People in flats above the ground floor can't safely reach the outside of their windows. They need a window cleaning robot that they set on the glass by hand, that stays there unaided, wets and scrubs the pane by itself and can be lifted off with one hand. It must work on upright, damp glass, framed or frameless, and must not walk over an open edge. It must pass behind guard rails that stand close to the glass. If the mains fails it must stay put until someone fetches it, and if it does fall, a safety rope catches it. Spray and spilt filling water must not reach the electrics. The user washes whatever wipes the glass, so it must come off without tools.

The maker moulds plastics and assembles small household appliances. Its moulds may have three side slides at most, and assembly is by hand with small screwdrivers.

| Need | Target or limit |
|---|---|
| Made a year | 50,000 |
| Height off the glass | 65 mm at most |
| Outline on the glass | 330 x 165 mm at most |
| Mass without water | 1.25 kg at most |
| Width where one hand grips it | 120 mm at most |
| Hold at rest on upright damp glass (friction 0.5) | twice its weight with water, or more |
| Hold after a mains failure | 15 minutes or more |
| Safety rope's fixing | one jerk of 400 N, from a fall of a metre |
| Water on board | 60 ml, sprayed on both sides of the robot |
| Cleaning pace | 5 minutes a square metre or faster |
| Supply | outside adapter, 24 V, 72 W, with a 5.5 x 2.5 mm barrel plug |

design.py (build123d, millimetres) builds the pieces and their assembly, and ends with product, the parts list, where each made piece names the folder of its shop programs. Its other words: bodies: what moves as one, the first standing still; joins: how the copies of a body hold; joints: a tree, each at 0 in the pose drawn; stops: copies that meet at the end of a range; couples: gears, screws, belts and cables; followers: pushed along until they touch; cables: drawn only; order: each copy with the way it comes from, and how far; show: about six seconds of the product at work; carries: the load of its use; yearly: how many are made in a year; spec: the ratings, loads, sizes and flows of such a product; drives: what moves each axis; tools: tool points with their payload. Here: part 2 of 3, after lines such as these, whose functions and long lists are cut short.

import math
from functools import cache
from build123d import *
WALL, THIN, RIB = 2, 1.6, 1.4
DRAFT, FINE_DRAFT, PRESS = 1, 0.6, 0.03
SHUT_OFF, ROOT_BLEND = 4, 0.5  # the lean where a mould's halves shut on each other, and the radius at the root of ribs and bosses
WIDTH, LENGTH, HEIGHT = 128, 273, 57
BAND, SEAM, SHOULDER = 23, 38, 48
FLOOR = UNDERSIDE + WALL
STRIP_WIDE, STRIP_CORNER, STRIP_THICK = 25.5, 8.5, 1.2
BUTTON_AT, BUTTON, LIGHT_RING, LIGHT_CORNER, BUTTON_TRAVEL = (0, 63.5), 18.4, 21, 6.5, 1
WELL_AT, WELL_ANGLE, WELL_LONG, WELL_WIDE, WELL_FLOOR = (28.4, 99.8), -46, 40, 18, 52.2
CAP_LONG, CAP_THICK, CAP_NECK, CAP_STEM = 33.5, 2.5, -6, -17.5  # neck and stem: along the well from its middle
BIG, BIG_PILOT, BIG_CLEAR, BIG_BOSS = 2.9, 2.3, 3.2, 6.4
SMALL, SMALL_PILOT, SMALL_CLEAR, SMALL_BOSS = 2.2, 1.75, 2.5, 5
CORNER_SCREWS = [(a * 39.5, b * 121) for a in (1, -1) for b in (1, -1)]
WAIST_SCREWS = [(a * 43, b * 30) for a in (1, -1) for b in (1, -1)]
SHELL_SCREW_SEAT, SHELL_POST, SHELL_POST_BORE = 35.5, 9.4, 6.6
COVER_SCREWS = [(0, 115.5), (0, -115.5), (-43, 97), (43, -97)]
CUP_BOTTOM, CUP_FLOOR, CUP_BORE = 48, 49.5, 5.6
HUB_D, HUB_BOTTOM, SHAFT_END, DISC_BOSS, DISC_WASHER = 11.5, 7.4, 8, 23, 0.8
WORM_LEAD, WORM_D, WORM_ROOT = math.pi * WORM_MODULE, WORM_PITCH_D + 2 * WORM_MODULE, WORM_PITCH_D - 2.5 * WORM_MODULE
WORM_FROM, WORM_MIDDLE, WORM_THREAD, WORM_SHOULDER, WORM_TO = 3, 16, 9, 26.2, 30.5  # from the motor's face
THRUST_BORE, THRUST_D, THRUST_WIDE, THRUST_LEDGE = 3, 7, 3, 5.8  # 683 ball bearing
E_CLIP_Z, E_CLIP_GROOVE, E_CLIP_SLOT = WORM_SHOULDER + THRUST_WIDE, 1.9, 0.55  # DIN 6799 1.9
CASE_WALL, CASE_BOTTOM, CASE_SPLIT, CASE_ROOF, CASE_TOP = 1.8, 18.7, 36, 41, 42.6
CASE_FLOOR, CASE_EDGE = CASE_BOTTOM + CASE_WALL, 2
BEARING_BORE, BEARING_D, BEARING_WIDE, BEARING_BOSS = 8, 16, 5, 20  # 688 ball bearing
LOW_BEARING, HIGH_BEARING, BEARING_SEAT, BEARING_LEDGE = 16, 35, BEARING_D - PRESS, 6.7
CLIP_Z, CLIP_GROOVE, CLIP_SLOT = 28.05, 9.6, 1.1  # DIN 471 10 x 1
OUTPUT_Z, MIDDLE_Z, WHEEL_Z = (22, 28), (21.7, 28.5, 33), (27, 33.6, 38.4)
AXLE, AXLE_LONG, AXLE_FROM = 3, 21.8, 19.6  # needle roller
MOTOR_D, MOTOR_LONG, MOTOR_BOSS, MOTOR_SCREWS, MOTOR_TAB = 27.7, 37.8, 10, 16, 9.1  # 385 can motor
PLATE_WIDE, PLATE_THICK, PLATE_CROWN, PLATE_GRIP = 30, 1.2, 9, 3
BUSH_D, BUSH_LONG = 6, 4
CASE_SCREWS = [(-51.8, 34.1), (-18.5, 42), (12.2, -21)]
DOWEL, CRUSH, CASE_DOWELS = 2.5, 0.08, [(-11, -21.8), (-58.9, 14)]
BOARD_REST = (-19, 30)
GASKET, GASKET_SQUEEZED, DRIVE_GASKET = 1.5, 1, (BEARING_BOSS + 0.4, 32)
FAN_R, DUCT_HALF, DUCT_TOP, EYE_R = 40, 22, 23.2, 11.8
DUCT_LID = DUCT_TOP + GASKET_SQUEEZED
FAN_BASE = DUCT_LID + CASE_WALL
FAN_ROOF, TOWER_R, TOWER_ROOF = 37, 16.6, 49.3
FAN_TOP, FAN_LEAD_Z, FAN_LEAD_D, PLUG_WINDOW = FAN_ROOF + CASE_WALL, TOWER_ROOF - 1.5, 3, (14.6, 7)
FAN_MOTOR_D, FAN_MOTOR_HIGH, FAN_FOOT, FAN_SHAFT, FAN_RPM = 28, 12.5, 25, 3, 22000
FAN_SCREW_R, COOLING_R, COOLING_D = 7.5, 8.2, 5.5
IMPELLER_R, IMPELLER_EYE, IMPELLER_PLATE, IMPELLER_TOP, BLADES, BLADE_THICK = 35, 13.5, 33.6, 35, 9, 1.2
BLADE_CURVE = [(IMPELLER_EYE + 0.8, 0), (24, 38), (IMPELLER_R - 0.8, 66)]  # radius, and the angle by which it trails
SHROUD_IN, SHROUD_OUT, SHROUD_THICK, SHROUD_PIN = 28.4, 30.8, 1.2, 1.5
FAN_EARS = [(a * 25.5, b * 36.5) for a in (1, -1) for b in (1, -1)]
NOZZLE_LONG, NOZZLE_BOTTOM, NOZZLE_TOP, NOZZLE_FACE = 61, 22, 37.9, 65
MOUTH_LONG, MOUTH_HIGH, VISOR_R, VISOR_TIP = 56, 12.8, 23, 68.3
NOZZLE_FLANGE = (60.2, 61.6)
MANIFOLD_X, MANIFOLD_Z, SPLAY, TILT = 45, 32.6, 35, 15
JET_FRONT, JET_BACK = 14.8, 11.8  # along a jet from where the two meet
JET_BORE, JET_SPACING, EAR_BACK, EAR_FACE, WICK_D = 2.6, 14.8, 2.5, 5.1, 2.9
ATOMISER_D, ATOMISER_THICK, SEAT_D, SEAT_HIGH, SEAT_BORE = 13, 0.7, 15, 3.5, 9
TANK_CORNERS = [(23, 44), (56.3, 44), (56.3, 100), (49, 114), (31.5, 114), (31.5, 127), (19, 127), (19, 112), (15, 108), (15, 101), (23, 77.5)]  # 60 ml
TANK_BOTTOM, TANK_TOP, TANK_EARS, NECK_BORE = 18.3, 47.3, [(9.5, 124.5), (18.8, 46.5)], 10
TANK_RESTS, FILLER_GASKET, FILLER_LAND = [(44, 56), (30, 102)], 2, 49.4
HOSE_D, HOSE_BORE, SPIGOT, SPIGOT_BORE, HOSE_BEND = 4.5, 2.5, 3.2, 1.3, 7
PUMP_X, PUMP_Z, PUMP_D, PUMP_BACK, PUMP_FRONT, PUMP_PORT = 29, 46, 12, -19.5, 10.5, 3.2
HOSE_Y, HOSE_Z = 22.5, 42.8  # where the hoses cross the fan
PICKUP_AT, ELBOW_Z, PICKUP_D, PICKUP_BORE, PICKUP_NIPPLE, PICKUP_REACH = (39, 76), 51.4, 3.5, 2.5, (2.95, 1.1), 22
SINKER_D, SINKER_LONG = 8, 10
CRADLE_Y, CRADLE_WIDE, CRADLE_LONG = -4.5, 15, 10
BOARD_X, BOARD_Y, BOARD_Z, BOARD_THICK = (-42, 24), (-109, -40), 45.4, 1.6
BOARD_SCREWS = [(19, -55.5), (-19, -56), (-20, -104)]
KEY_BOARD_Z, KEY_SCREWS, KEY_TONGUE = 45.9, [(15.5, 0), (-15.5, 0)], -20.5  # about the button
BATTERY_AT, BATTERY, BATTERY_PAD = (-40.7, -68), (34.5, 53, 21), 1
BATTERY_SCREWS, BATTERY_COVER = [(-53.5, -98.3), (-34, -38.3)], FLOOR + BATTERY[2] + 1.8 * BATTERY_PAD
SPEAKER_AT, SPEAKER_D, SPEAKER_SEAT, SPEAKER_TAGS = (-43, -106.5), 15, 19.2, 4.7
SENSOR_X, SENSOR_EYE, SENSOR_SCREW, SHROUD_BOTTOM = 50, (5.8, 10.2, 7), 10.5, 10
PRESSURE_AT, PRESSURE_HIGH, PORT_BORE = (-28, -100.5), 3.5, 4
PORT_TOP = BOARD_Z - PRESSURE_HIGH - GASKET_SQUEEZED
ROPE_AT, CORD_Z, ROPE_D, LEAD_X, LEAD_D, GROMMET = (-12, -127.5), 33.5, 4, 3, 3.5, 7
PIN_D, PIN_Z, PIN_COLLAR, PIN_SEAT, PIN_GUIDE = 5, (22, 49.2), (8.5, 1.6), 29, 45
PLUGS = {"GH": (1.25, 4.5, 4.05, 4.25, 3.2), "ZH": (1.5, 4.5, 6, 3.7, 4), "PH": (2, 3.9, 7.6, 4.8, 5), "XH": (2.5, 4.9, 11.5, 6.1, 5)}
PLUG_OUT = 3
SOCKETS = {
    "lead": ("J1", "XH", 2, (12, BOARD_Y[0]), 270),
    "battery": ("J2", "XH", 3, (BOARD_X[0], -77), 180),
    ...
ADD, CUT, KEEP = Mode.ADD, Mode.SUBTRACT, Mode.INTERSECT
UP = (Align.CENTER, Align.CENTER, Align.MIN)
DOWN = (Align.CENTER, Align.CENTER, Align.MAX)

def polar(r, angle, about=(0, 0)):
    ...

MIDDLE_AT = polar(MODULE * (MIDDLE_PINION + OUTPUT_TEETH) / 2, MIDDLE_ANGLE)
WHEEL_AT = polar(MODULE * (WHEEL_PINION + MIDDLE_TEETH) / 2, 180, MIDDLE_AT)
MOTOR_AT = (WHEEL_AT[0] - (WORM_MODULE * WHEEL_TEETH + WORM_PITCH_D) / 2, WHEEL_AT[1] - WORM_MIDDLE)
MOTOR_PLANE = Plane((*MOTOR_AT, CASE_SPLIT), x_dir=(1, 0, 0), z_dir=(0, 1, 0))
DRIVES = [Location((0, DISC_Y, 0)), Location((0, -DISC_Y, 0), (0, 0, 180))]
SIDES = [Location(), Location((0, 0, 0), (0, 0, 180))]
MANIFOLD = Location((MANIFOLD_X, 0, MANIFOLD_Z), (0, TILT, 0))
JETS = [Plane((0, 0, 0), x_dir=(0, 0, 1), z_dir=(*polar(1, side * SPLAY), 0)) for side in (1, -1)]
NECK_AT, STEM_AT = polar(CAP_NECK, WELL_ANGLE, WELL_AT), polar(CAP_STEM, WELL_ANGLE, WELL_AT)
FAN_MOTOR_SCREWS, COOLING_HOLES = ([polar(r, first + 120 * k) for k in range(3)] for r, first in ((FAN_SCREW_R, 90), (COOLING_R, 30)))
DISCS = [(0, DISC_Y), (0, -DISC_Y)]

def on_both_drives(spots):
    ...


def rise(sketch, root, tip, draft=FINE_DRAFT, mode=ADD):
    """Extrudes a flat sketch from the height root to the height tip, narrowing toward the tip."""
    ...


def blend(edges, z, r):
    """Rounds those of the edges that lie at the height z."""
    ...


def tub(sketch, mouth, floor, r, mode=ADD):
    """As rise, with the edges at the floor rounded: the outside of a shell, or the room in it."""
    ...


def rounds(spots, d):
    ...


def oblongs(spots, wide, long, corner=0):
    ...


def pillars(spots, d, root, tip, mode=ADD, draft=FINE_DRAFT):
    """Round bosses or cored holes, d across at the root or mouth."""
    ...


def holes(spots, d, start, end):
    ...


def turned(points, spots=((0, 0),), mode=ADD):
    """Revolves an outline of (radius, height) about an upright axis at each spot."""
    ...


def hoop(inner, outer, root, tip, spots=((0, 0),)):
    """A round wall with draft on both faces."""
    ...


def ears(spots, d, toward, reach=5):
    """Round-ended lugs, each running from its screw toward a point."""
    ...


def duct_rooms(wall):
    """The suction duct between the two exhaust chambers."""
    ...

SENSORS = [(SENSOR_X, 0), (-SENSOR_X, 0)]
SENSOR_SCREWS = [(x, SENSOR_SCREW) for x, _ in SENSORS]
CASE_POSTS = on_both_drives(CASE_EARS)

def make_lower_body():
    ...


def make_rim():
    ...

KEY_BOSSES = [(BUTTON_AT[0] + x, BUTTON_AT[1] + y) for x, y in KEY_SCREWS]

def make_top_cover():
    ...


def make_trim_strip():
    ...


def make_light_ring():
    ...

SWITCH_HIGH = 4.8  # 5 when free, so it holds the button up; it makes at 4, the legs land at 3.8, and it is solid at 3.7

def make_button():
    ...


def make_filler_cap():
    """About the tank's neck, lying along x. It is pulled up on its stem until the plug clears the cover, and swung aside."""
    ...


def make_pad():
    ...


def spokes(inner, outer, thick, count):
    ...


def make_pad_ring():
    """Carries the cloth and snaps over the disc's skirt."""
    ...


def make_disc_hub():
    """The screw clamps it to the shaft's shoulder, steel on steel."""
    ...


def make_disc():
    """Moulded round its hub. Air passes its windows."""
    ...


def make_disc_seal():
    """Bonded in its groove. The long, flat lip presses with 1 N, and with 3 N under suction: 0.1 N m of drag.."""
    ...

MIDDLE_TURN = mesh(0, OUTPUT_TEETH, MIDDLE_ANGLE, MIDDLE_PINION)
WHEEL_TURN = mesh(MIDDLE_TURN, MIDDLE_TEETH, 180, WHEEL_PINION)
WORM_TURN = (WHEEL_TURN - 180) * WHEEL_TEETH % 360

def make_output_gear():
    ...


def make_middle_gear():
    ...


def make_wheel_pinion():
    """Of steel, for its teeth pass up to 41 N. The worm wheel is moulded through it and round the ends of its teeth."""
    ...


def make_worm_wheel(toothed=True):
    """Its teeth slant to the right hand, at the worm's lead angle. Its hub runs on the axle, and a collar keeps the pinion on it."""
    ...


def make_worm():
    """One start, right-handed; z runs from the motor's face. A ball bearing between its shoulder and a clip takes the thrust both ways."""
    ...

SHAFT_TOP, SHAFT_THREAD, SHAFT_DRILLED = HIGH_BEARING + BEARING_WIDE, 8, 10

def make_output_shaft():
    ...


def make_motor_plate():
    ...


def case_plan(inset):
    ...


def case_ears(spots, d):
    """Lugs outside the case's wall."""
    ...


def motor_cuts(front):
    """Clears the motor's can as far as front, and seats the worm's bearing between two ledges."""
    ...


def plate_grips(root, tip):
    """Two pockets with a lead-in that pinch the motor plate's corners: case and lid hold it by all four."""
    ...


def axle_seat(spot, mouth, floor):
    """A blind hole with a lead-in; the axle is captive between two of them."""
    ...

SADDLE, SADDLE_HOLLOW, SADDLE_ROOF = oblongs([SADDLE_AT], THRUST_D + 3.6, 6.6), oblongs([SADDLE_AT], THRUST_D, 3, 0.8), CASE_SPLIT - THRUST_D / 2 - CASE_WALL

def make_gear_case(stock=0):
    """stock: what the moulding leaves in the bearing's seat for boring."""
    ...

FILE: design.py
def make_gear_case_lid(stock=0):
    with BuildPart() as lid:
        tub(case_plan(0), CASE_SPLIT, CASE_TOP, CASE_EDGE)
        rise(case_ears(CASE_SCREWS + CASE_DOWELS, SMALL_BOSS), CASE_SPLIT, CASE_SPLIT + WALL, 0)
        tub(case_plan(CASE_WALL), CASE_SPLIT, CASE_ROOF, CASE_WALL / 2, CUT)
        holes(CASE_SCREWS, SMALL_CLEAR, CASE_SPLIT, CASE_SPLIT + WALL)
        crush_ribs = rounds([polar(DOWEL / 2 + 0.4 - CRUSH, 120 * k, spot) for spot in CASE_DOWELS for k in range(3)], 0.8)
        rise(rounds(CASE_DOWELS, DOWEL + 0.3) - crush_ribs, CASE_SPLIT, CASE_SPLIT + WALL, 0, CUT)
        pillars([(0, 0)], BEARING_BOSS, CASE_ROOF, HIGH_BEARING)
        blend(lid.edges(Select.LAST), CASE_ROOF, CASE_WALL / 2)
        seat = BEARING_SEAT / 2 - stock
        turned([(0, HIGH_BEARING), (seat + 0.4 + stock, HIGH_BEARING), (seat, HIGH_BEARING + 0.4 + stock), (seat, SHAFT_TOP), (BEARING_LEDGE, SHAFT_TOP), (BEARING_LEDGE, CASE_ROOF), (0, CASE_ROOF)], mode=CUT)
        for spot, tip in ((MIDDLE_AT, MIDDLE_Z[2] + 0.2), (WHEEL_AT, WHEEL_Z[2] + 0.2)):
            pillars([spot], 6.4, CASE_ROOF, tip)
            blend(lid.edges(Select.LAST), CASE_ROOF, ROOT_BLEND)
            axle_seat(spot, tip, AXLE_FROM + AXLE_LONG + 0.3)
        plate_grips(CASE_ROOF, CASE_ROOF - PLATE_GRIP)
        rise(SADDLE, CASE_ROOF, CASE_SPLIT)
        pillars([BOARD_REST], 3, CASE_TOP, BOARD_Z)
        motor_cuts(PLATE_THICK + 0.1)
    return lid.part


def make_drive_gasket():
    with BuildPart() as gasket:
        Cylinder(DRIVE_GASKET[1] / 2, GASKET, align=UP)
        Hole(DRIVE_GASKET[0] / 2)
    return gasket.part


# ---- Fan

def make_duct_gasket():
    with BuildPart() as gasket:
        Cylinder(FAN_R + 0.9, GASKET, align=UP)
        rise(duct_rooms(3.6), 0, GASKET, 0, CUT)
    return gasket.part


def fan_ears():
    return ears(FAN_EARS, BIG_BOSS + 1, [(0, 0)] * 4, 5.6)


def make_duct_lid():
    with BuildPart() as lid:
        pillars([(0, 0)], 2 * FAN_R + 1, DUCT_LID, FAN_BASE, draft=0)
        rise(fan_ears(), DUCT_LID, FAN_BASE, 0)
        holes(FAN_EARS, SMALL_CLEAR, DUCT_LID, FAN_BASE)
        hoop(FAN_R - 3.2, FAN_R - 2, FAN_BASE, FAN_BASE + 1.2)  # pilots the housing
        hoop(EYE_R - 0.1, IMPELLER_EYE - 0.5, FAN_BASE, FAN_BASE + 1.8)  # reaches into the impeller's eye
        turned([(0, DUCT_LID), (EYE_R + 1.2, DUCT_LID), (EYE_R, DUCT_LID + 1.2), (EYE_R, FAN_BASE + 2), (0, FAN_BASE + 2)], mode=CUT)
        with BuildSketch(Plane.XY.offset(DUCT_LID)):  # exhaust slots
            for middle in (0, 180):
                SlotArc(Edge.make_three_point_arc(*(polar(33, middle + a) for a in (-32, 0, 32))), 6.4)
        extrude(amount=CASE_WALL, mode=CUT)
    return lid.part


def fan_dome(grow, bottom):
    """The inside of the fan housing, grown by a wall."""
    r, tower, roof, top = FAN_R - CASE_WALL + grow, TOWER_R - CASE_WALL + grow, FAN_ROOF + grow, TOWER_ROOF + grow / CASE_WALL * WALL
    return [(0, bottom), (r, bottom), (r - 0.2, roof - 0.6), (r - 0.8, roof), (tower + 0.6, roof), (tower, roof + 0.6), (tower - 0.2, top - 0.6), (tower - 0.8, top), (0, top)]


def plug_window(mode=ADD):
    """The motor's plug goes out through the tower here."""
    wide, high = PLUG_WINDOW
    return rise(oblongs([(0, -FAN_FOOT / 2 - high / 2)], wide, high, 1), TOWER_ROOF + WALL + 0.1, TOWER_ROOF - high, SHUT_OFF, mode)


def make_fan_housing():
    """Dry air from the shell enters the tower's roof, passes the motor's coils and leaves with the exhaust."""
    with BuildPart() as housing:
        turned(fan_dome(CASE_WALL, FAN_BASE))
        rise(fan_ears(), FAN_BASE, FAN_BASE + WALL, 0)
        turned(fan_dome(0, FAN_BASE), mode=CUT)
        holes(FAN_EARS, SMALL_CLEAR, FAN_BASE, FAN_BASE + WALL)
        holes(FAN_MOTOR_SCREWS, 2.8, TOWER_ROOF, TOWER_ROOF + WALL)
        holes([(0, 0)], 6.1, TOWER_ROOF, TOWER_ROOF + WALL)  # pilots the motor
        holes(COOLING_HOLES, COOLING_D, TOWER_ROOF, TOWER_ROOF + WALL)
        plug_window(CUT)
        # pocket of the pump's cradle
        rise(oblongs([(PUMP_X, CRADLE_Y)], CRADLE_WIDE + 2.8, CRADLE_LONG + 2.8, 1.5), FAN_TOP - 0.7, FAN_TOP + 3.5)
        rise(oblongs([(PUMP_X, CRADLE_Y)], CRADLE_WIDE, CRADLE_LONG), FAN_TOP + 3.6, FAN_TOP, mode=CUT)
        with Locations(Location((PUMP_X, CRADLE_Y, PUMP_Z), (90, 0, 0))):
            Cylinder(PUMP_D / 2 + 0.3, CRADLE_LONG + 4, mode=CUT)
    return housing.part


def shroud_face(r):
    return r, SHROUD_IN + (SHROUD_OUT - SHROUD_IN) * (r - IMPELLER_EYE) / (IMPELLER_R - IMPELLER_EYE)


IMPELLER_HUB, IMPELLER_BACK = 28.5, IMPELLER_TOP + 0.8
SHROUD_PINS = [polar(BLADE_CURVE[1][0], 120 * k - BLADE_CURVE[1][1]) for k in range(3)]


def make_impeller():
    with BuildSketch() as blades:
        for k in range(BLADES):  # swept back from an anticlockwise turn
            SlotArc(Edge.make_three_point_arc(*(polar(r, 360 * k / BLADES - a) for r, a in BLADE_CURVE)), BLADE_THICK)
    with BuildPart() as impeller:
        rise(blades.sketch, IMPELLER_PLATE, SHROUD_IN - 0.5)
        pillars(SHROUD_PINS, SHROUD_PIN + 1.1, IMPELLER_PLATE, SHROUD_IN)
        pillars([(0, 0)], 2 * IMPELLER_R + 4, IMPELLER_PLATE, IMPELLER_TOP, draft=0)
        blend(impeller.edges().filter_by(lambda e: e.length < 2 * IMPELLER_R), IMPELLER_PLATE, BLADE_THICK / 2)
        turned([shroud_face(IMPELLER_EYE - 1), shroud_face(IMPELLER_R), (IMPELLER_R, IMPELLER_BACK), (IMPELLER_R + 3, IMPELLER_BACK), (IMPELLER_R + 3, FAN_BASE), (IMPELLER_EYE - 1, FAN_BASE)], mode=CUT)
        bore = (FAN_SHAFT - PRESS) / 2
        turned([(bore, IMPELLER_HUB), (3.2, IMPELLER_HUB), (3.5, IMPELLER_PLATE - 1), (4.5, IMPELLER_PLATE), (5.2, IMPELLER_TOP), (4.6, IMPELLER_BACK), (bore + 0.3, IMPELLER_BACK), (bore, IMPELLER_BACK - 0.3)])
        holes([(0, 0)], 2 * bore, IMPELLER_PLATE, IMPELLER_TOP)
        r, tip = SHROUD_PIN / 2, shroud_face(BLADE_CURVE[1][0])[1] - SHROUD_THICK  # three pins centre the shroud for welding
        turned([(0, tip), (r - 0.2, tip), (r, tip + 0.3), (r, SHROUD_OUT), (0, SHROUD_OUT)], SHROUD_PINS)
        rise(spokes(TOWER_R - 1, TOWER_R + 7, 1, BLADES), IMPELLER_TOP, IMPELLER_BACK)  # vanes that draw the motor's cooling air
        hoop(IMPELLER_R - 4, IMPELLER_R - 1.5, IMPELLER_TOP, IMPELLER_TOP + 0.5)  # land that is pared to balance the wheel
    return impeller.part


def make_impeller_shroud():
    neck = FAN_BASE + 0.6
    with BuildPart() as shroud:
        turned([(IMPELLER_EYE, SHROUD_IN), (IMPELLER_R, SHROUD_OUT), (IMPELLER_R, SHROUD_OUT - SHROUD_THICK), (IMPELLER_EYE + SHROUD_THICK, SHROUD_IN - 1.05), (IMPELLER_EYE + SHROUD_THICK, neck), (IMPELLER_EYE, neck)])
        holes(SHROUD_PINS, SHROUD_PIN + 0.02, neck, SHROUD_OUT)
    return shroud.part


# ---- Spray

@cache
def tank_plan(inset):
    with BuildSketch() as sketch:
        Polygon(*TANK_CORNERS, align=None)
        fillet(sketch.vertices(), 3.5)
        if inset:
            offset(amount=-inset)
    return sketch.sketch


TANK_RETURN = Plane((PUMP_X, TANK_CORNERS[0][1], HOSE_Z), x_dir=(1, 0, 0), z_dir=(0, -1, 0))
ELBOW, ELBOW_D, ELBOW_LONG = Plane((*PICKUP_AT, ELBOW_Z), x_dir=(1, 0, 0), z_dir=(0, -1, 0)), 4.4, 8.5


def spigot(start, end):
    """A tapered nipple for the hose, along z."""
    with Locations((0, 0, start)):
        Cone(SPIGOT / 2 + 0.05, SPIGOT / 2 - 0.05, end - start, align=UP)


def make_tank():
    """What the atomisers don't take comes back through its nipple, with any air.."""
    with BuildPart() as tank:
        tub(tank_plan(0), TANK_TOP, TANK_BOTTOM, 1.5 * THIN)
        rise(ears(TANK_EARS, BIG_BOSS + 0.6, [(x + 1, y) for x, y in TANK_EARS], 12), TANK_TOP, TANK_TOP - WALL, 0)
        with Locations(TANK_RETURN):
            spigot(-1, 6.5)
        tub(tank_plan(THIN), TANK_TOP, TANK_BOTTOM + THIN, THIN / 2, CUT)
        holes(TANK_EARS, BIG_CLEAR, TANK_TOP, TANK_TOP - WALL)
        with Locations(TANK_RETURN.offset(-3)):
            Cone(SPIGOT_BORE / 2 - 0.1, SPIGOT_BORE / 2 + 0.02, 10, align=UP, mode=CUT)
    return tank.part


def elbow_bore():
    return Solid.make_cone(SPIGOT_BORE / 2 - 0.05, SPIGOT_BORE / 2, ELBOW_LONG + 0.7, ELBOW.offset(-0.7))


def make_tank_lid():
    """Welded on the tank."""
    top, neck = HEIGHT - CAP_THICK, NECK_BORE / 2
    with BuildPart() as lid:
        rise(tank_plan(THIN + 0.1), TANK_TOP, TANK_TOP - 1.5, 0)
        rise(tank_plan(THIN + 1.2), TANK_TOP, TANK_TOP - 1.5, 0, CUT)
        rise(tank_plan(0), TANK_TOP, TANK_TOP + THIN, 0)
        pillars([NECK_AT], NECK_BORE + 8.4, TANK_TOP + THIN, FILLER_LAND, draft=0)
        pillars([NECK_AT], NECK_BORE + 3.2, TANK_TOP + THIN, top)
        turned([(0, TANK_TOP), (neck - 0.1, TANK_TOP), (neck, top - 0.4), (neck + 0.4, top), (0, top)], [NECK_AT], CUT)
        # outlet: a nipple below for the pick-up, and an elbow above for the pump's hose
        rise(oblongs([PICKUP_AT], ELBOW_D, ELBOW_D), TANK_TOP + THIN, ELBOW_Z + ELBOW_D / 2)
        with Locations(ELBOW):
            spigot(ELBOW_D / 2 - 0.2, ELBOW_LONG)
        pillars([PICKUP_AT], PICKUP_NIPPLE[0], TANK_TOP, TANK_TOP - 4.5, draft=0)
        holes([PICKUP_AT], PICKUP_NIPPLE[1], TANK_TOP - 4.5, ELBOW_Z)
        add(elbow_bore(), mode=CUT)
    return lid.part


def make_filler_gasket():
    """Keeps what is spilt in the well out of the shell."""
    with BuildPart() as gasket:
        Cylinder(NECK_BORE / 2 + 4, FILLER_GASKET, align=UP)
        Hole(NECK_BORE / 2 + 1.65)
    return gasket.part


def make_pump_cradle():
    """About the pump's axis, z."""
    with BuildPart() as cradle:
        with BuildSketch():
            Circle(CRADLE_WIDE / 2 + 0.15)
            Rectangle(CRADLE_WIDE + 0.3, PUMP_Z - FAN_TOP, align=(Align.CENTER, Align.MAX))
            with Locations((0, FAN_TOP - PUMP_Z)):
                Rectangle(2 * CRADLE_WIDE, 2, align=(Align.CENTER, Align.MAX), mode=CUT)
            Circle(PUMP_D / 2 - 0.15, mode=CUT)
        extrude(amount=CRADLE_LONG / 2 + 0.1, both=True)
    return cradle.part


def jet_wedge(distance, place=MANIFOLD):
    """All that lies behind the two faces that stand square to the jets, so far along them."""
    apex = distance / math.cos(math.radians(SPLAY))
    with BuildPart() as wedge:
        with BuildSketch():
            Polygon((apex, 0), polar(40, 90 + SPLAY, (apex, 0)), polar(40, -90 - SPLAY, (apex, 0)), align=None)
        extrude(amount=20, both=True)
    return place * wedge.part


NOZZLE_MIDDLE, NOZZLE_HIGH = (NOZZLE_BOTTOM + NOZZLE_TOP) / 2, NOZZLE_TOP - NOZZLE_BOTTOM
VISOR_Z = NOZZLE_MIDDLE + MOUTH_HIGH / 2 - 0.9
JET_HOLES = [(MANIFOLD * Pos(jet.z_dir * (JET_FRONT + 0.7))).position for jet in JETS]


@cache
def flare(*sections):
    """A loft along x through rounded oblongs of (x, length, height, corner)."""
    with BuildPart() as solid:
        for x, long, high, corner in sections:
            with BuildSketch(Plane.YZ.offset(x)):
                with Locations((0, NOZZLE_MIDDLE)):
                    RectangleRounded(long, high, corner)
        loft(ruled=True)
    return solid.part


def make_nozzle_cover():
    back, front = NOZZLE_FLANGE
    with BuildPart() as cover:
        add(flare((back, NOZZLE_LONG, NOZZLE_HIGH, 1.5), (NOZZLE_FACE, NOZZLE_LONG - 0.2, NOZZLE_HIGH - 0.2, 1.4)))
        chamfer(cover.faces().sort_by(Axis.X)[-1].edges(), 0.4)
        add(flare((49, 26.4, NOZZLE_HIGH - 0.6, 3), (back, 50.4, NOZZLE_HIGH - 0.2, 4)))
        with Locations(((back + front) / 2, 0, NOZZLE_MIDDLE + 1.5)):  # flange inside the wall
            Box(front - back, NOZZLE_LONG + 6, NOZZLE_HIGH - 6)
        with BuildPart(mode=CUT):  # the faces that clamp the seats
            add(jet_wedge(JET_FRONT))
            split(bisect_by=Plane.YZ.offset(NOZZLE_FACE - 2.2), keep=Keep.BOTTOM)
        with BuildPart():  # posts that the manifold is welded on
            with BuildSketch(Plane.YZ.offset(56)):
                with Locations((17, MANIFOLD_Z - 1.3), (-17, MANIFOLD_Z - 1.3)):
                    Rectangle(3, 4)
            extrude(amount=-8, taper=DRAFT)
            split(bisect_by=Plane(MANIFOLD * Plane.YZ.offset(EAR_FACE).location))
        with BuildPart(mode=CUT):  # the mouth
            add(flare((50, 23.7, MOUTH_HIGH - 0.6, 2), (NOZZLE_FACE + 0.1, MOUTH_LONG + 0.2, MOUTH_HIGH, 3.5)))
            add(jet_wedge(JET_FRONT + 1.3), mode=CUT)
            with BuildSketch(Plane.YZ.offset(50)):  # less the visor's root
                with Locations((0, VISOR_Z + 1.25)):
                    Rectangle(25.4, 3)
            extrude(amount=NOZZLE_FACE - 50, taper=DRAFT, mode=CUT)
        with BuildPart():  # the visor over the jets
            pillars([(VISOR_TIP - VISOR_R, 0)], 2 * VISOR_R, VISOR_Z, VISOR_Z + RIB, draft=0)
            split(bisect_by=Plane.YZ.offset(NOZZLE_FACE - 0.5))
        with Locations(*[Plane.YZ.offset(52).shift_origin((52, p.Y, p.Z)) for p in JET_HOLES]):
            Cone(3.1, 3.5, 12, align=UP, mode=CUT)
    return cover.part


BARBS, BARB_END = [Plane((0, 0, 0), x_dir=(1, 0, 0), z_dir=(0, side, 0)) for side in (1, -1)], 15.2
FEEDS = [Plane.YZ.shift_origin((0, side * JET_SPACING / 2, 0)) for side in (1, -1)]


@cache
def manifold_bores():
    """A bore for each atomiser's wick, and the two halves of the gallery that runs through behind them."""
    lean = math.tan(math.radians(FINE_DRAFT))
    feeds = [Solid.make_cone(JET_BORE / 2, JET_BORE / 2 + 15 * lean, 15, plane.offset(-0.8)) for plane in FEEDS]
    return [*feeds, *(Solid.make_cone(SPIGOT_BORE / 2 - 0.08, SPIGOT_BORE / 2, BARB_END, plane) for plane in BARBS)]


def make_nozzle_manifold():
    """The water flows through it from nipple to nipple, past the ends of two wicks."""
    with BuildPart() as manifold:
        with Locations(*[plane.offset(-2) for plane in FEEDS]):
            Cylinder(JET_BORE / 2 + 1.2, 16, align=UP)
        rise(oblongs([(7, 0)], 14, JET_SPACING) + oblongs([(EAR_BACK + 6, 0)], 12, 25), -WALL / 2, WALL / 2, 0)  # web against the seats' squeeze
        add(jet_wedge(JET_BACK - 0.5, Location()), mode=KEEP)
        with Locations(*[jet.offset(JET_BACK) for jet in JETS]):  # a back plate and a pilot for each seat
            Cylinder(SEAT_D / 2, RIB - 0.1, align=DOWN)
            Cone(SEAT_BORE / 2, SEAT_BORE / 2 - 0.5, 0.6, align=UP)
        with Locations(*[jet.offset(JET_BACK - RIB + 0.1) for jet in JETS]):
            Cone(1, SEAT_D / 2, 0.7, align=DOWN)
        with Locations(BARBS[0]):
            Cylinder(1.8, JET_SPACING)
        with Locations(*BARBS):
            spigot(JET_SPACING / 2 + 1.8, BARB_END)
        for tip in (3.5, -3.5):  # ears
            rise(oblongs([((EAR_BACK + EAR_FACE) / 2, s * 15) for s in (1, -1)], EAR_FACE - EAR_BACK, 8), 0, tip)
        add(manifold_bores(), mode=CUT)
    return manifold.part


SEAT_GROOVE, SEAT_FROM = (SEAT_HIGH - ATOMISER_THICK) / 2, (JET_FRONT + JET_BACK - SEAT_HIGH) / 2


def make_atomiser_seat():
    bore, rim, groove = SEAT_BORE / 2, SEAT_D / 2, ATOMISER_D / 2
    with BuildPart() as seat:
        turned([(bore, 0), (rim, 0), (rim, SEAT_HIGH), (bore, SEAT_HIGH), (bore, SEAT_HIGH - SEAT_GROOVE), (groove, SEAT_HIGH - SEAT_GROOVE), (groove, SEAT_GROOVE), (bore, SEAT_GROOVE)])
        with Locations((-groove, 0, SEAT_HIGH / 2)):  # way of the leads
            Box(3, 0.7, ATOMISER_THICK, mode=CUT)
    return seat.part


# ---- Boards, rope pin, and what holds the battery

BOARD_CORNER = 2


def make_main_board():
    with BuildPart() as board:
        rise(oblongs([(sum(BOARD_X) / 2, sum(BOARD_Y) / 2)], BOARD_X[1] - BOARD_X[0], BOARD_Y[1] - BOARD_Y[0], BOARD_CORNER), 0, BOARD_THICK, 0)
        holes(BOARD_SCREWS, BIG_CLEAR, 0, BOARD_THICK)
    return board.part


def make_button_board():
    with BuildPart() as board:
        with BuildSketch() as outline:
            Rectangle(39, 22)
            Rectangle(15, -KEY_TONGUE, align=(Align.CENTER, Align.MAX))
            fillet(outline.vertices(), BOARD_CORNER)
        extrude(amount=BOARD_THICK)
        holes(KEY_SCREWS, SMALL_CLEAR, 0, BOARD_THICK)
    return board.part


PIN_PROFILE = [(0, PIN_Z[0]), (PIN_D / 2 - 0.3, PIN_Z[0]), (PIN_D / 2, PIN_Z[0] + 0.5), (PIN_D / 2, PIN_SEAT), (PIN_COLLAR[0] / 2, PIN_SEAT), (PIN_COLLAR[0] / 2, PIN_SEAT + PIN_COLLAR[1]),
               (PIN_D / 2, PIN_SEAT + PIN_COLLAR[1] + 0.3), (PIN_D / 2, PIN_Z[1] - 0.5), (PIN_D / 2 - 0.3, PIN_Z[1]), (0, PIN_Z[1])]


def make_rope_pin():
    with BuildPart() as pin:
        turned(PIN_PROFILE)
    return pin.part


def make_battery_pad():
    with BuildPart() as pad:
        rise(oblongs([(0, 0)], BATTERY[0] - 6, BATTERY[1] - 3, 3), 0, BATTERY_PAD, 0)
    return pad.part


def make_battery_cover():
    """Holds the pack between two pads, and keeps it from the main board's pins."""
    top = BATTERY_COVER + RIB
    with BuildPart() as cover:
        rise(oblongs([BATTERY_AT], *BATTERY[:2], 2), BATTERY_COVER, top, 0)
        rise(ears(BATTERY_SCREWS, SMALL_BOSS + 0.6, [(x, BATTERY_AT[1]) for x, _ in BATTERY_SCREWS], 7), BATTERY_COVER, top, 0)
        holes(BATTERY_SCREWS, SMALL_CLEAR, BATTERY_COVER, top)
    return cover.part


def make_port_gasket():
    """Stuck on the port; the pressure sensor squeezes it as the main board is screwed down."""
    with BuildPart() as gasket:
        Cylinder(PORT_BORE / 2 + 2.2, GASKET, align=UP)
        Hole(PORT_BORE / 2)
    return gasket.part


# ---- Bought parts

def pan_screw(d, long, head, high, point):
    with BuildPart() as screw:
        turned([(0, -long), (point, -long), (d / 2, -long + (0.8 * d if point < d / 4 else 0.12 * d)), (d / 2, 0), (head / 2, 0), (head / 2, 0.5 * high), (0.32 * head, high), (0, high)])
        with Locations((0, 0, high)):
            for turn in (0, 90):
                Box(0.5 * head, 0.2 * d, high, rotation=(0, 0, turn), mode=CUT)
    return screw.part


def make_big_screw():
    return pan_screw(BIG, 9.5, 5.5, 2.4, 0.3)


def make_small_screw():
    return pan_screw(SMALL, 6.5, 4.2, 1.8, 0.2)


def make_motor_screw():
    return pan_screw(2.5, 4, 5, 2.1, 0.95)


def make_fan_screw():
    return pan_screw(SMALL, 9.5, 4.2, 1.8, 0.2)


def make_fan_motor_screw():
    return pan_screw(2.5, 5, 5, 2.1, 0.95)


def make_disc_screw():
    return pan_screw(3, 8, 5.6, 2.4, 1.15)


def sleeve(bore, d, long, edge=0.0):
    with BuildPart() as part:
        Cylinder(d / 2, long, align=UP)
        if bore:
            Hole(bore / 2)
        if edge:
            chamfer(part.edges().filter_by(GeomType.CIRCLE), edge)
    return part.part


def make_circlip():
    """DIN 471 10 x 1, sprung into its groove."""
    inner, lug, wide, gap = CLIP_GROOVE / 2, 3.3, 1.8, 2.4
    with BuildPart() as clip:
        with BuildSketch():
            with Locations((0, 0.2 * wide)):
                Circle(inner + 0.8 * wide)
            Rectangle(gap + 6, 2 * inner, align=(Align.CENTER, Align.MAX))
            Circle(inner + lug, mode=KEEP)
            Circle(inner, mode=CUT)
            Rectangle(gap, 2 * inner, align=(Align.CENTER, Align.MAX), mode=CUT)
        extrude(amount=1)
        holes([(2.7, -6), (-2.7, -6)], 1.5, 0, 1)
    return clip.part


def make_disc_washer():
    return sleeve(3.2, 9, DISC_WASHER)


def make_bearing_inner():
    return sleeve(BEARING_BORE, 10.6, BEARING_WIDE, 0.2)


def outer_ring(inside, ledge, d, wide):
    with BuildPart() as ring:
        turned([(inside, 0.3), (ledge, 0.3), (ledge, 0), (d / 2, 0), (d / 2, wide), (ledge, wide), (ledge, wide - 0.3), (inside, wide - 0.3)])
    return ring.part


def make_bearing_outer():
    return outer_ring(5.35, BEARING_LEDGE, BEARING_D, BEARING_WIDE)


def make_worm_bearing_inner():
    return sleeve(THRUST_BORE, 4.3, THRUST_WIDE, 0.1)


def make_worm_bearing_outer():
    return outer_ring(2.2, 2.85, THRUST_D, THRUST_WIDE)


def make_worm_clip():
    """DIN 6799 1.9; it opens toward +x."""
    with BuildPart() as clip:
        with BuildSketch():
            Circle(2.25)
            Circle(E_CLIP_GROOVE / 2, mode=CUT)
            Rectangle(3, 1.6, align=(Align.MIN, Align.CENTER), mode=CUT)
        extrude(amount=0.5)
    return clip.part


def make_grease():
    with BuildPart() as grease:
        rise(oblongs([(MOTOR_AT[0], WHEEL_AT[1])], 8, 12, 3), CASE_FLOOR, WHEEL_Z[1] - 0.3, 3)
        with Locations(MOTOR_PLANE):
            Cylinder(WORM_D / 2 + 0.1, WORM_TO, align=UP, mode=CUT)
    return grease.part


def make_bush():
    return sleeve(AXLE + 0.02, BUSH_D + 0.02, BUSH_LONG, 0.2)  # ISO 2795: bore E7, outside r7


def make_gear_axle():
    return sleeve(0, AXLE - 0.01, AXLE_LONG, 0.3)


def make_drive_motor():
    with BuildPart() as motor:
        Cylinder(MOTOR_D / 2, MOTOR_LONG - 5.5, align=DOWN)
        fillet(motor.faces().sort_by(Axis.Z)[-1].edges(), 0.9)
        Cylinder(MOTOR_D / 2 - 1, MOTOR_LONG, align=DOWN)
        Cylinder(MOTOR_BOSS / 2, 2, align=UP)
        holes([(0, 0)], 2.34, 2, -3)
        holes([(MOTOR_SCREWS / 2, 0), (-MOTOR_SCREWS / 2, 0)], 2.5, 0, -3.5)
        with Locations((0, 0, -MOTOR_LONG)):
            Cylinder(MOTOR_BOSS / 2, 2.5, align=DOWN)
            with GridLocations(2 * MOTOR_TAB, 0, 2, 1):
                Box(0.4, 2.8, 5, align=DOWN)
    return motor.part


def make_drive_motor_shaft():
    with BuildPart() as shaft:
        turned([(0, -2.9), (1.15, -2.9), (1.15, 11.8), (0.95, 12), (0, 12)])
    return shaft.part


def make_fan_stator():
    """Hangs from z = 0: the foot, which holds the driver, the bearing tube and six coils."""
    with BuildPart() as stator:
        Cylinder(FAN_FOOT / 2, 3, align=DOWN)
        holes(COOLING_HOLES, COOLING_D, 0, -3)
        Cylinder(3, 1.5, align=UP)
        Cylinder(4.4, FAN_MOTOR_HIGH - 2, align=DOWN)
        with Locations((0, 0, -7.3)), PolarLocations(7.2, 6):
            Box(6.8, 4.2, 6)
        holes(FAN_MOTOR_SCREWS, 2.5, 0, -3)
        holes([(0, 0)], FAN_SHAFT + 0.1, 1.5, -FAN_MOTOR_HIGH)
    return stator.part


def make_fan_rotor():
    r, shaft, end = FAN_MOTOR_D / 2, FAN_SHAFT / 2, IMPELLER_HUB - TOWER_ROOF
    with BuildPart() as rotor:
        turned([(0, 0), (shaft, 0), (shaft, 1.2 - FAN_MOTOR_HIGH), (11.3, 1.2 - FAN_MOTOR_HIGH), (11.3, -3.5), (r, -3.5), (r, 1 - FAN_MOTOR_HIGH), (r - 1, -FAN_MOTOR_HIGH), (3, -FAN_MOTOR_HIGH),
                (3, IMPELLER_BACK - TOWER_ROOF), (shaft, IMPELLER_BACK - TOWER_ROOF), (shaft, end + 0.3), (shaft - 0.3, end), (0, end)])
        holes([polar(COOLING_R, 60 * k) for k in range(6)], COOLING_D, -FAN_MOTOR_HIGH, 1.2 - FAN_MOTOR_HIGH)
    return rotor.part


def make_pump():
    """Along z, its ports above z = 0."""
    long, ports = PUMP_FRONT - PUMP_BACK, [(0, PUMP_PORT), (0, -PUMP_PORT)]
    with BuildPart() as pump:
        Cylinder(PUMP_D / 2, long, align=DOWN)
        chamfer(pump.edges().filter_by(GeomType.CIRCLE), 0.5)
        pillars(ports, SPIGOT, 0, 5, draft=0)
        holes(ports, SPIGOT_BORE + 0.2, 5, -4)
        with Locations((0, 0, -4)):  # diaphragm chamber
            Cylinder(4.5, 2, mode=CUT)
        with Locations((0, 0, -long)), GridLocations(7, 0, 2, 1):
            Box(0.4, 1.6, 1.5, align=DOWN)
    return pump.part


def hose(*corners, d=HOSE_D, bore=HOSE_BORE):
    with BuildPart() as tube:
        with BuildLine() as way:
            FilletPolyline(*corners, radius=HOSE_BEND)
        with BuildSketch(Plane(corners[0], z_dir=Vector(corners[1]) - Vector(corners[0]))):
            Circle(d / 2)
            Circle(bore / 2, mode=CUT)
        sweep(path=way.line)
    return tube.part


# The water runs in a ring: sinker, pump, right block, left block, and back to the tank, which the cap vents.
SINKER_AT = (PICKUP_AT[0], PICKUP_AT[1] + PICKUP_REACH + 0.5, TANK_BOTTOM + THIN + SINKER_D / 2)


def make_sinker():
    """Falls to the tank's lowest corner, whichever way up the robot is; its nipple points to -z."""
    nipple, bore = PICKUP_NIPPLE[0] / 2, PICKUP_NIPPLE[1] / 2 + 0.1
    with BuildPart() as sinker:
        turned([(bore, -4.5), (nipple, -4.5), (nipple, 0), (SINKER_D / 2 - 1, 0), (SINKER_D / 2, 1), (SINKER_D / 2, SINKER_LONG - 1.5), (SINKER_D / 2 - 1.5, SINKER_LONG), (1.5, SINKER_LONG), (bore, SINKER_LONG - 2)])
    return sinker.part


def make_pickup_hose():
    x, y, z = SINKER_AT
    return hose((*PICKUP_AT, TANK_TOP - 0.5), (*PICKUP_AT, z), (x, y - 0.5, z), d=PICKUP_D, bore=PICKUP_BORE)


def from_nipple(side, end):
    """The first corners of a hose on a nozzle block."""
    return [(side * MANIFOLD_X, end * y, MANIFOLD_Z) for y in (BARB_END - 5, HOSE_Y)]


def over_fan(side, end):
    return [*from_nipple(side, end), (side * (FAN_R - 1), end * HOSE_Y, HOSE_Z)]


def make_tank_hose():
    (x, y), z = PICKUP_AT, PUMP_Z - PUMP_PORT
    return hose((PUMP_X, PUMP_FRONT + 0.5, z), (PUMP_X, HOSE_Y + 1.5, z), (x, TANK_CORNERS[0][1] - 3, ELBOW_Z), (x, y - ELBOW_LONG + 5.5, ELBOW_Z))


def make_pump_hose():
    z = PUMP_Z + PUMP_PORT
    return hose(*from_nipple(1, 1), (MANIFOLD_X, HOSE_Y, z), (PUMP_X, HOSE_Y, z), (PUMP_X, PUMP_FRONT + 0.5, z))


def make_cross_hose():
    return hose(*over_fan(1, -1), *over_fan(-1, -1)[::-1])


def make_return_hose():
    return hose(*over_fan(-1, 1), TANK_RETURN.offset(HOSE_BEND + 6.5).origin, TANK_RETURN.offset(1).origin)


def make_wick():
    """Keeps an atomiser's mesh wet from the gallery, at no pressure; cut on the slant to lie against it."""
    with BuildPart() as wick:
        with Locations(FEEDS[0].offset(0.8)):
            Cylinder(WICK_D / 2, JET_FRONT, align=UP)
        split(bisect_by=JETS[0].offset(SEAT_FROM + SEAT_GROOVE), keep=Keep.BOTTOM)
    return wick.part

def make_atomiser():
    with BuildPart() as disc:
        Cylinder(ATOMISER_D / 2, ATOMISER_THICK, align=UP)
        holes([(0, 0)], 5, ATOMISER_THICK, 0.2)
        holes([(0, 0)], 1, 0, 0.2)
        with Locations(Location((-SEAT_D / 2 + 0.4, 0, ATOMISER_THICK / 2), (0, 90, 0))):  # leads
            Cylinder(0.3, 1.8)
    return disc.part


def make_drop_sensor():
    with BuildPart() as sensor:
        rise(oblongs([(0, 2.5)], 8, 22, 1), 0, 1, 0)
        Box(*SENSOR_EYE, align=DOWN)
        with Locations((0, 0, -SENSOR_EYE[2])), GridLocations(0, 4.6, 1, 2):
            Cylinder(1.5, 0.6, align=DOWN)
        holes([(0, SENSOR_SCREW)], SMALL_CLEAR, 0, 1)
    return sensor.part


def make_pressure_sensor():
    with BuildPart() as sensor:
        Box(7, 7, PRESSURE_HIGH, align=DOWN)
        pillars([(0, 0)], SPIGOT, -PRESSURE_HIGH, -9.5, draft=2)
        holes([(0, 0)], SPIGOT_BORE, -9.5, -2)
    return sensor.part


def make_battery():
    with BuildPart() as pack:
        Box(*BATTERY, align=UP)
        fillet(pack.edges().filter_by(Axis.Y), 2.5)
    return pack.part


def make_speaker():
    """Its rim lies on z = 0 and it sounds toward -z."""
    r = SPEAKER_D / 2
    with BuildPart() as speaker:
        turned([(0, 0.9), (2.8, 1.3), (r - 1.6, 0.5), (r - 1.6, 0), (r, 0), (r, 1), (r - 1, 1), (r - 1.4, 2.5), (3.6, 2.5), (3.6, 4), (0, 4)])
        with Locations((0, SPEAKER_TAGS, 2.5)):
            Box(3.8, 1.7, 0.6, align=UP)
    return speaker.part


def make_switch():
    with BuildPart() as switch:
        Box(6, 6, 3, align=UP)
        with GridLocations(0, 4.5, 1, 2):
            Box(9, 0.7, 0.3, align=UP)
        holes([(0, 0)], 3.7, 3, 0.5)
    return switch.part


def make_switch_plunger():
    with BuildPart() as plunger:
        pillars([(0, 0)], 3.5, 2, SWITCH_HIGH, draft=0)
    return plunger.part


def socket(series, ways):
    """Side entry, with a keyway; its mouth is at the origin and faces +x."""
    pitch, wide, deep, high, grip = PLUGS[series]
    wide += pitch * (ways - 1)
    with BuildPart() as housing:
        with Locations((-deep / 2, 0, high / 2)):
            Box(deep, wide, high)
        with Locations((0, 0, high / 2)):
            Box(2 * grip, wide - 1.2, high - 1.2, mode=CUT)
        with Locations((0, 0, high)):
            Box(2 * grip, 1.4, 2, mode=CUT)
    return housing.part


def plug(series, ways):
    pitch, wide, _, high, grip = PLUGS[series]
    wide += pitch * (ways - 1)
    with BuildPart() as housing:
        with Locations(((PLUG_OUT - grip) / 2, 0, high / 2)):
            Box(PLUG_OUT + grip, wide - 1.16, high - 1.2)
        with Locations((0.5 - grip / 2, 0, high - 0.5)):
            Box(grip, 1.2, 1)
        with Locations((PLUG_OUT - 0.5, 0, high / 2)):
            Box(1, wide, high - 0.4)
    return housing.part


def make_gh2_socket():
    return socket("GH", 2)


def make_zh2_socket():
    return socket("ZH", 2)


def make_zh3_socket():
    return socket("ZH", 3)


def make_ph2_socket():
    return socket("PH", 2)


def make_ph3_socket():
    return socket("PH", 3)


def make_ph4_socket():
    return socket("PH", 4)


def make_xh2_socket():
    return socket("XH", 2)


def make_xh3_socket():
    return socket("XH", 3)


def make_xh4_socket():
    return socket("XH", 4)


def make_gh2_plug():
    return plug("GH", 2)


def make_zh2_plug():
    return plug("ZH", 2)


def make_zh3_plug():
    return plug("ZH", 3)


def make_ph2_plug():
    return plug("PH", 2)


def make_ph3_plug():
    return plug("PH", 3)


def make_ph4_plug():
    return plug("PH", 4)


def make_xh2_plug():
    return plug("XH", 2)


def make_xh3_plug():
    return plug("XH", 3)


def make_xh4_plug():
    return plug("XH", 4)


def make_lead_grommet():
    """Moulded on the lead; z runs outward from the middle of the wall."""
    r = GROMMET / 2
    with BuildPart() as grommet:
        turned([(0, -3.2), (r + 1.3, -3.2), (r + 1.3, -1.3), (r + 0.1, -1.3), (r + 0.1, 1.3), (r + 1.3, 1.3), (r + 1.3, 2.8), (r, 3), (LEAD_D / 2 + 0.8, 10), (0, 10)])
        with BuildSketch():  # fills its notch up to the seam
            Trapezoid(GROMMET + 0.8, SEAM - CORD_Z, 90 + SHUT_OFF, align=(Align.CENTER, Align.MIN))
        extrude(amount=1.3, both=True)
        holes([(0, 0)], LEAD_D, -3.2, 10)
    return grommet.part


def make_lead_socket():
    """For a 5.5 x 2.5 barrel plug, with its locking collar."""
    with BuildPart() as body:
        turned([(0, 0), (2.8, 0), (3.6, 8), (5.5, 9), (5.5, 24), (7, 24), (7, 34), (2.8, 34), (2.8, 23), (1.25, 23), (1.25, 32), (0, 32)])
    return body.part


ROPE_SLEEVE = 16


def make_rope_eye():
    """The rope's sewn loop round the pin, with its sleeve toward -y."""
    with BuildPart() as eye:
        Torus(PIN_D / 2 + ROPE_D / 2 + 0.1, ROPE_D / 2)
        with Locations(Plane((0, -PIN_D / 2 - ROPE_D / 2, 0), x_dir=(1, 0, 0), z_dir=(0, -1, 0))):
            Cylinder(GROMMET / 2, ROPE_SLEEVE - PIN_D / 2 - ROPE_D / 2, align=UP)
    return eye.part


def make_snap_hook():
    """Gate closed."""
    small, big, far, wire = 6.5, 10, 28.5, 5
    lean = math.degrees(math.asin((big - small) / far))
    with BuildPart() as hook:
        with BuildLine():
            wide = CenterArc((0, -far), big, 180 - lean, 180 + 2 * lean)
            narrow = CenterArc((0, 0), small, lean, 180 - 2 * lean)
            Line(wide @ 1, narrow @ 0)
            Line(narrow @ 1, wide @ 0)
        with BuildSketch(Plane(wide @ 0, z_dir=wide % 0)):
            Circle(wire / 2)
        sweep()
    return hook.part


# ---- Places

def at(spots, z, flip=False):
    return [Location((*spot, z), (180 * flip, 0, 0)) for spot in spots]


def in_drives(*places):
    return [drive * place for drive in DRIVES for place in places]


def along_y(x, y, z, way=1):
    """z of the piece points along y, and its y upward."""
    return Plane((x, y, z), x_dir=(-way, 0, 0), z_dir=(0, way, 0)).location


MOTOR = MOTOR_PLANE.location
SEATS = [side * MANIFOLD * jet.location * Pos(0, 0, SEAT_FROM) for side in SIDES for jet in JETS]
PLUG_PLACES = {name: Location((*spot, BOARD_Z + BOARD_THICK), (0, 0, turn)) for name, (_, _, _, spot, turn) in SOCKETS.items()}
PLUG_PLACES["key board"] = Location((BUTTON_AT[0], BUTTON_AT[1] + KEY_TONGUE, KEY_BOARD_Z + BOARD_THICK), (0, 0, 270))
PLUG_KINDS = {name: (series, ways) for name, (_, series, ways, _, _) in SOCKETS.items()} | {"key board": ("PH", 4)}
HOOK_AT, SOCKET_AT = (-42, -246, 2.5), (-58, -220, 7)


def plugs(*kind):
    return [PLUG_PLACES[name] for name in PLUG_KINDS if PLUG_KINDS[name] == kind]


def copies(piece, places):
    return [place * piece for place in places]


if __name__ == "__main__":
    big_screw, small_screw = make_big_screw(), make_small_screw()
    assembly = Compound(children=[
        Location() * make_lower_body(),  # Lower body-1
        Location() * make_rim(),  # Rim-1
        Location() * make_top_cover(),  # Top cover-1
        Location((0, 0, HEIGHT - STRIP_THICK)) * make_trim_strip(),  # Trim strip-1
        Location((*BUTTON_AT, 0)) * make_light_ring(),  # Light ring-1
        Location((*BUTTON_AT, 0)) * make_button(),  # Button-1
        Location((*NECK_AT, 0), (0, 0, WELL_ANGLE)) * make_filler_cap(),  # Filler cap-1
        *copies(make_pad(), DRIVES),  # Pad
        *copies(make_pad_ring(), DRIVES),  # Pad ring
        *copies(make_disc(), DRIVES),  # Disc
        *copies(make_disc_hub(), DRIVES),  # Disc hub
        *copies(make_disc_seal(), DRIVES),  # Disc seal
        *copies(make_disc_washer(), in_drives(Pos(0, 0, HUB_BOTTOM - DISC_WASHER))),  # Disc washer
        *copies(make_disc_screw(), at(DISCS, HUB_BOTTOM - DISC_WASHER, True)),  # Disc screw
        *copies(make_gear_case(), DRIVES),  # Gear case
        *copies(make_gear_case_lid(), DRIVES),  # Gear case lid
        *copies(make_drive_gasket(), at(DISCS, CASE_BOTTOM - GASKET_SQUEEZED)),  # Drive gasket
        *copies(make_output_shaft(), DRIVES),  # Output shaft
        *copies(make_output_gear(), DRIVES),  # Output gear
        *copies(make_circlip(), in_drives(Location((0, 0, CLIP_Z + 0.05), 90))),  # Circlip
        *copies(make_middle_gear(), in_drives(Location((*MIDDLE_AT, 0), MIDDLE_TURN))),  # Middle gear
        *copies(make_bush(), in_drives(Pos(*MIDDLE_AT, MIDDLE_Z[0]), Pos(*MIDDLE_AT, MIDDLE_Z[2] - BUSH_LONG))),  # Gear bush
        *copies(make_worm_wheel(), in_drives(Location((*WHEEL_AT, 0), WHEEL_TURN))),  # Worm wheel
        *copies(make_wheel_pinion(), in_drives(Location((*WHEEL_AT, 0), WHEEL_TURN))),  # Wheel pinion
        *copies(make_worm(), in_drives(MOTOR * Rot(0, 0, WORM_TURN))),  # Worm
        *copies(make_worm_bearing_inner(), in_drives(MOTOR * Pos(0, 0, WORM_SHOULDER))),  # Worm bearing inner ring
        *copies(make_worm_bearing_outer(), in_drives(MOTOR * Pos(0, 0, WORM_SHOULDER))),  # Worm bearing outer ring
        *copies(make_worm_clip(), in_drives(MOTOR * Pos(0, 0, E_CLIP_Z + 0.02))),  # Worm clip
        *copies(make_grease(), DRIVES),  # Grease
        *copies(make_gear_axle(), in_drives(*at([MIDDLE_AT, WHEEL_AT], AXLE_FROM))),  # Gear axle
        *copies(make_bearing_inner(), in_drives(Pos(0, 0, LOW_BEARING), Pos(0, 0, HIGH_BEARING))),  # Bearing inner ring
        *copies(make_bearing_outer(), in_drives(Pos(0, 0, LOW_BEARING), Pos(0, 0, HIGH_BEARING))),  # Bearing outer ring
        *copies(make_drive_motor(), in_drives(MOTOR)),  # Drive motor
        *copies(make_drive_motor_shaft(), in_drives(MOTOR)),  # Drive motor shaft
        *copies(make_motor_plate(), in_drives(along_y(*MOTOR_AT, CASE_SPLIT))),  # Motor plate
        *copies(make_motor_screw(), in_drives(*[MOTOR * Pos(s * MOTOR_SCREWS / 2, 0, PLATE_THICK) for s in (1, -1)])),  # Motor screw
        *copies(small_screw, at(on_both_drives(CASE_SCREWS), CASE_SPLIT + WALL)),  # Case screw
        *copies(big_screw, at(CASE_POSTS, CASE_SPLIT)),  # Drive screw
        Location((0, 0, DUCT_TOP)) * make_duct_gasket(),  # Duct gasket-1
        Location() * make_duct_lid(),  # Duct lid-1
        Location() * make_fan_housing(),  # Fan housing-1
        Location((0, 0, TOWER_ROOF)) * make_fan_stator(),  # Fan stator-1
        Location((0, 0, TOWER_ROOF)) * make_fan_rotor(),  # Fan rotor-1
        Location() * make_impeller(),  # Impeller-1
        Location() * make_impeller_shroud(),  # Impeller shroud-1
        *copies(make_fan_motor_screw(), at(FAN_MOTOR_SCREWS, TOWER_ROOF + WALL)),  # Fan motor screw
        *copies(make_fan_screw(), at(FAN_EARS, FAN_BASE + WALL)),  # Fan screw
        Location() * make_tank(),  # Tank-1
        Location() * make_tank_lid(),  # Tank lid-1
        Location((*NECK_AT, FILLER_LAND)) * make_filler_gasket(),  # Filler gasket-1
        *copies(big_screw, at(TANK_EARS, TANK_TOP)),  # Tank screw
        along_y(PUMP_X, PUMP_FRONT, PUMP_Z) * make_pump(),  # Pump-1
        along_y(PUMP_X, CRADLE_Y, PUMP_Z) * make_pump_cradle(),  # Pump cradle-1
        along_y(*SINKER_AT) * make_sinker(),  # Sinker-1
        Location() * make_pickup_hose(),  # Pickup hose-1
        Location() * make_tank_hose(),  # Tank hose-1
        Location() * make_pump_hose(),  # Pump hose-1
        Location() * make_cross_hose(),  # Cross hose-1
        Location() * make_return_hose(),  # Return hose-1
        *copies(make_nozzle_cover(), SIDES),  # Nozzle cover
        *copies(make_nozzle_manifold(), [side * MANIFOLD for side in SIDES]),  # Nozzle manifold
        *copies(make_wick(), [side * MANIFOLD * Rot(turn, 0, 0) for side in SIDES for turn in (0, 180)]),  # Wick
        *copies(make_atomiser_seat(), SEATS),  # Atomiser seat
        *copies(make_atomiser(), [seat * Pos(0, 0, SEAT_GROOVE) for seat in SEATS]),  # Atomiser
        *copies(make_drop_sensor(), at(SENSORS, FLOOR)),  # Drop sensor
        *copies(small_screw, at(SENSOR_SCREWS, FLOOR + 1)),  # Sensor screw
        Location((*SPEAKER_AT, SPEAKER_SEAT)) * make_speaker(),  # Speaker-1
        *copies(make_battery_pad(), [Pos(*BATTERY_AT, z) for z in (FLOOR, BATTERY_COVER - BATTERY_PAD)]),  # Battery pad
        Location((*BATTERY_AT, FLOOR + BATTERY_PAD)) * make_battery(),  # Battery-1
        Location() * make_battery_cover(),  # Battery cover-1
        *copies(small_screw, at(BATTERY_SCREWS, BATTERY_COVER + RIB)),  # Battery screw
        Location((0, 0, BOARD_Z)) * make_main_board(),  # Main board-1
        *copies(big_screw, at(BOARD_SCREWS, BOARD_Z + BOARD_THICK)),  # Board screw
        Location((*PRESSURE_AT, BOARD_Z)) * make_pressure_sensor(),  # Pressure sensor-1
        Location((*PRESSURE_AT, PORT_TOP)) * make_port_gasket(),  # Port gasket-1
        Location((*BUTTON_AT, KEY_BOARD_Z)) * make_button_board(),  # Button board-1
        Location((*BUTTON_AT, KEY_BOARD_Z + BOARD_THICK)) * make_switch(),  # Switch-1
        Location((*BUTTON_AT, KEY_BOARD_Z + BOARD_THICK)) * make_switch_plunger(),  # Switch plunger-1
        *copies(small_screw, at(KEY_BOSSES, KEY_BOARD_Z, True)),  # Button board screw
        *copies(make_gh2_socket(), plugs("GH", 2)),  # GH2 socket
        *copies(make_zh2_socket(), plugs("ZH", 2)),  # ZH2 socket
        *copies(make_zh3_socket(), plugs("ZH", 3)),  # ZH3 socket
        *copies(make_ph2_socket(), plugs("PH", 2)),  # PH2 socket
        *copies(make_ph3_socket(), plugs("PH", 3)),  # PH3 socket
        *copies(make_ph4_socket(), plugs("PH", 4)),  # PH4 socket
        *copies(make_xh2_socket(), plugs("XH", 2)),  # XH2 socket
        *copies(make_xh3_socket(), plugs("XH", 3)),  # XH3 socket
        *copies(make_xh4_socket(), plugs("XH", 4)),  # XH4 socket
        *copies(make_gh2_plug(), plugs("GH", 2)),  # GH2 plug
        *copies(make_zh2_plug(), plugs("ZH", 2)),  # ZH2 plug
        *copies(make_zh3_plug(), plugs("ZH", 3)),  # ZH3 plug
        *copies(make_ph2_plug(), plugs("PH", 2)),  # PH2 plug
        *copies(make_ph3_plug(), plugs("PH", 3)),  # PH3 plug
        *copies(make_ph4_plug(), plugs("PH", 4)),  # PH4 plug
        *copies(make_xh2_plug(), plugs("XH", 2)),  # XH2 plug
        *copies(make_xh3_plug(), plugs("XH", 3)),  # XH3 plug
        *copies(make_xh4_plug(), plugs("XH", 4)),  # XH4 plug
        Location((*ROPE_AT, 0)) * make_rope_pin(),  # Rope pin-1
        Location((*ROPE_AT, CORD_Z)) * make_rope_eye(),  # Rope eye-1
        Location(HOOK_AT, -90) * make_snap_hook(),  # Snap hook-1
        along_y(LEAD_X, 1.15 - LENGTH / 2, CORD_Z, -1) * make_lead_grommet(),  # Lead grommet-1
        Location(SOCKET_AT, (0, -90, 0)) * make_lead_socket(),  # Lead socket-1
        *copies(small_screw, at(COVER_SCREWS, CUP_BOTTOM, True)),  # Cover screw
        *copies(big_screw, at(CORNER_SCREWS + WAIST_SCREWS, SHELL_SCREW_SEAT, True)),  # Shell screw
    ])


# ---- Cables

def cable(d, finish, *corners):
    """Runs straight from corner to corner and rounds each at a little over three diameters."""
    corners = [Vector(c) for c in corners]
    ways = [(b - a).normalized() for a, b in zip(corners, corners[1:])]
    points = [(corners[0], ways[0])]
    for corner, before, after in zip(corners[1:], ways, ways[1:]):
        back = max(3.4 * d * math.tan(math.radians(before.get_angle(after)) / 2), d)
        points += [(corner - before * back, before), (corner + after * back, after)]
    points.append((corners[-1], ways[-1]))
    return {"d": d, "finish": finish, "through": [["body", [round(v, 2) for v in p], [round(v, 3) for v in way]] for p, way in points]}


def cord(d, finish, *points):
    return {"d": d, "finish": finish, "through": [["body", list(p), list(way)] for p, way in points]}


def to_plug(name, straight, aside=0.0):
    """The last corner of a lead and its end in the plug."""
    high = PLUGS[PLUG_KINDS[name][0]][3] / 2
    return [(PLUG_PLACES[name] * Pos(PLUG_OUT + out, aside, high)).position for out in (straight, 0)]


OVER_HOSES, LOOP_Z, LOOP_END = HOSE_Z + 4, 52, 100  # heights of the leads that cross the waist, and the far end of the button lead's loop


def motor_tab(drive, side):
    """A terminal of a drive's motor, and the corner above it."""
    x, y, z = (DRIVES[drive] * MOTOR * Pos(side * MOTOR_TAB, 0, -MOTOR_LONG - 3.8)).position
    return [(x, y, z + 1.4), (x, y, OVER_HOSES)]


def atomiser_lead(k):
    return (SEATS[k] * Pos(-SEAT_D / 2 - 0.5, 0, SEAT_HIGH / 2)).position


RED, BLACK, WHITE = "red plastic", "black plastic", "white plastic"
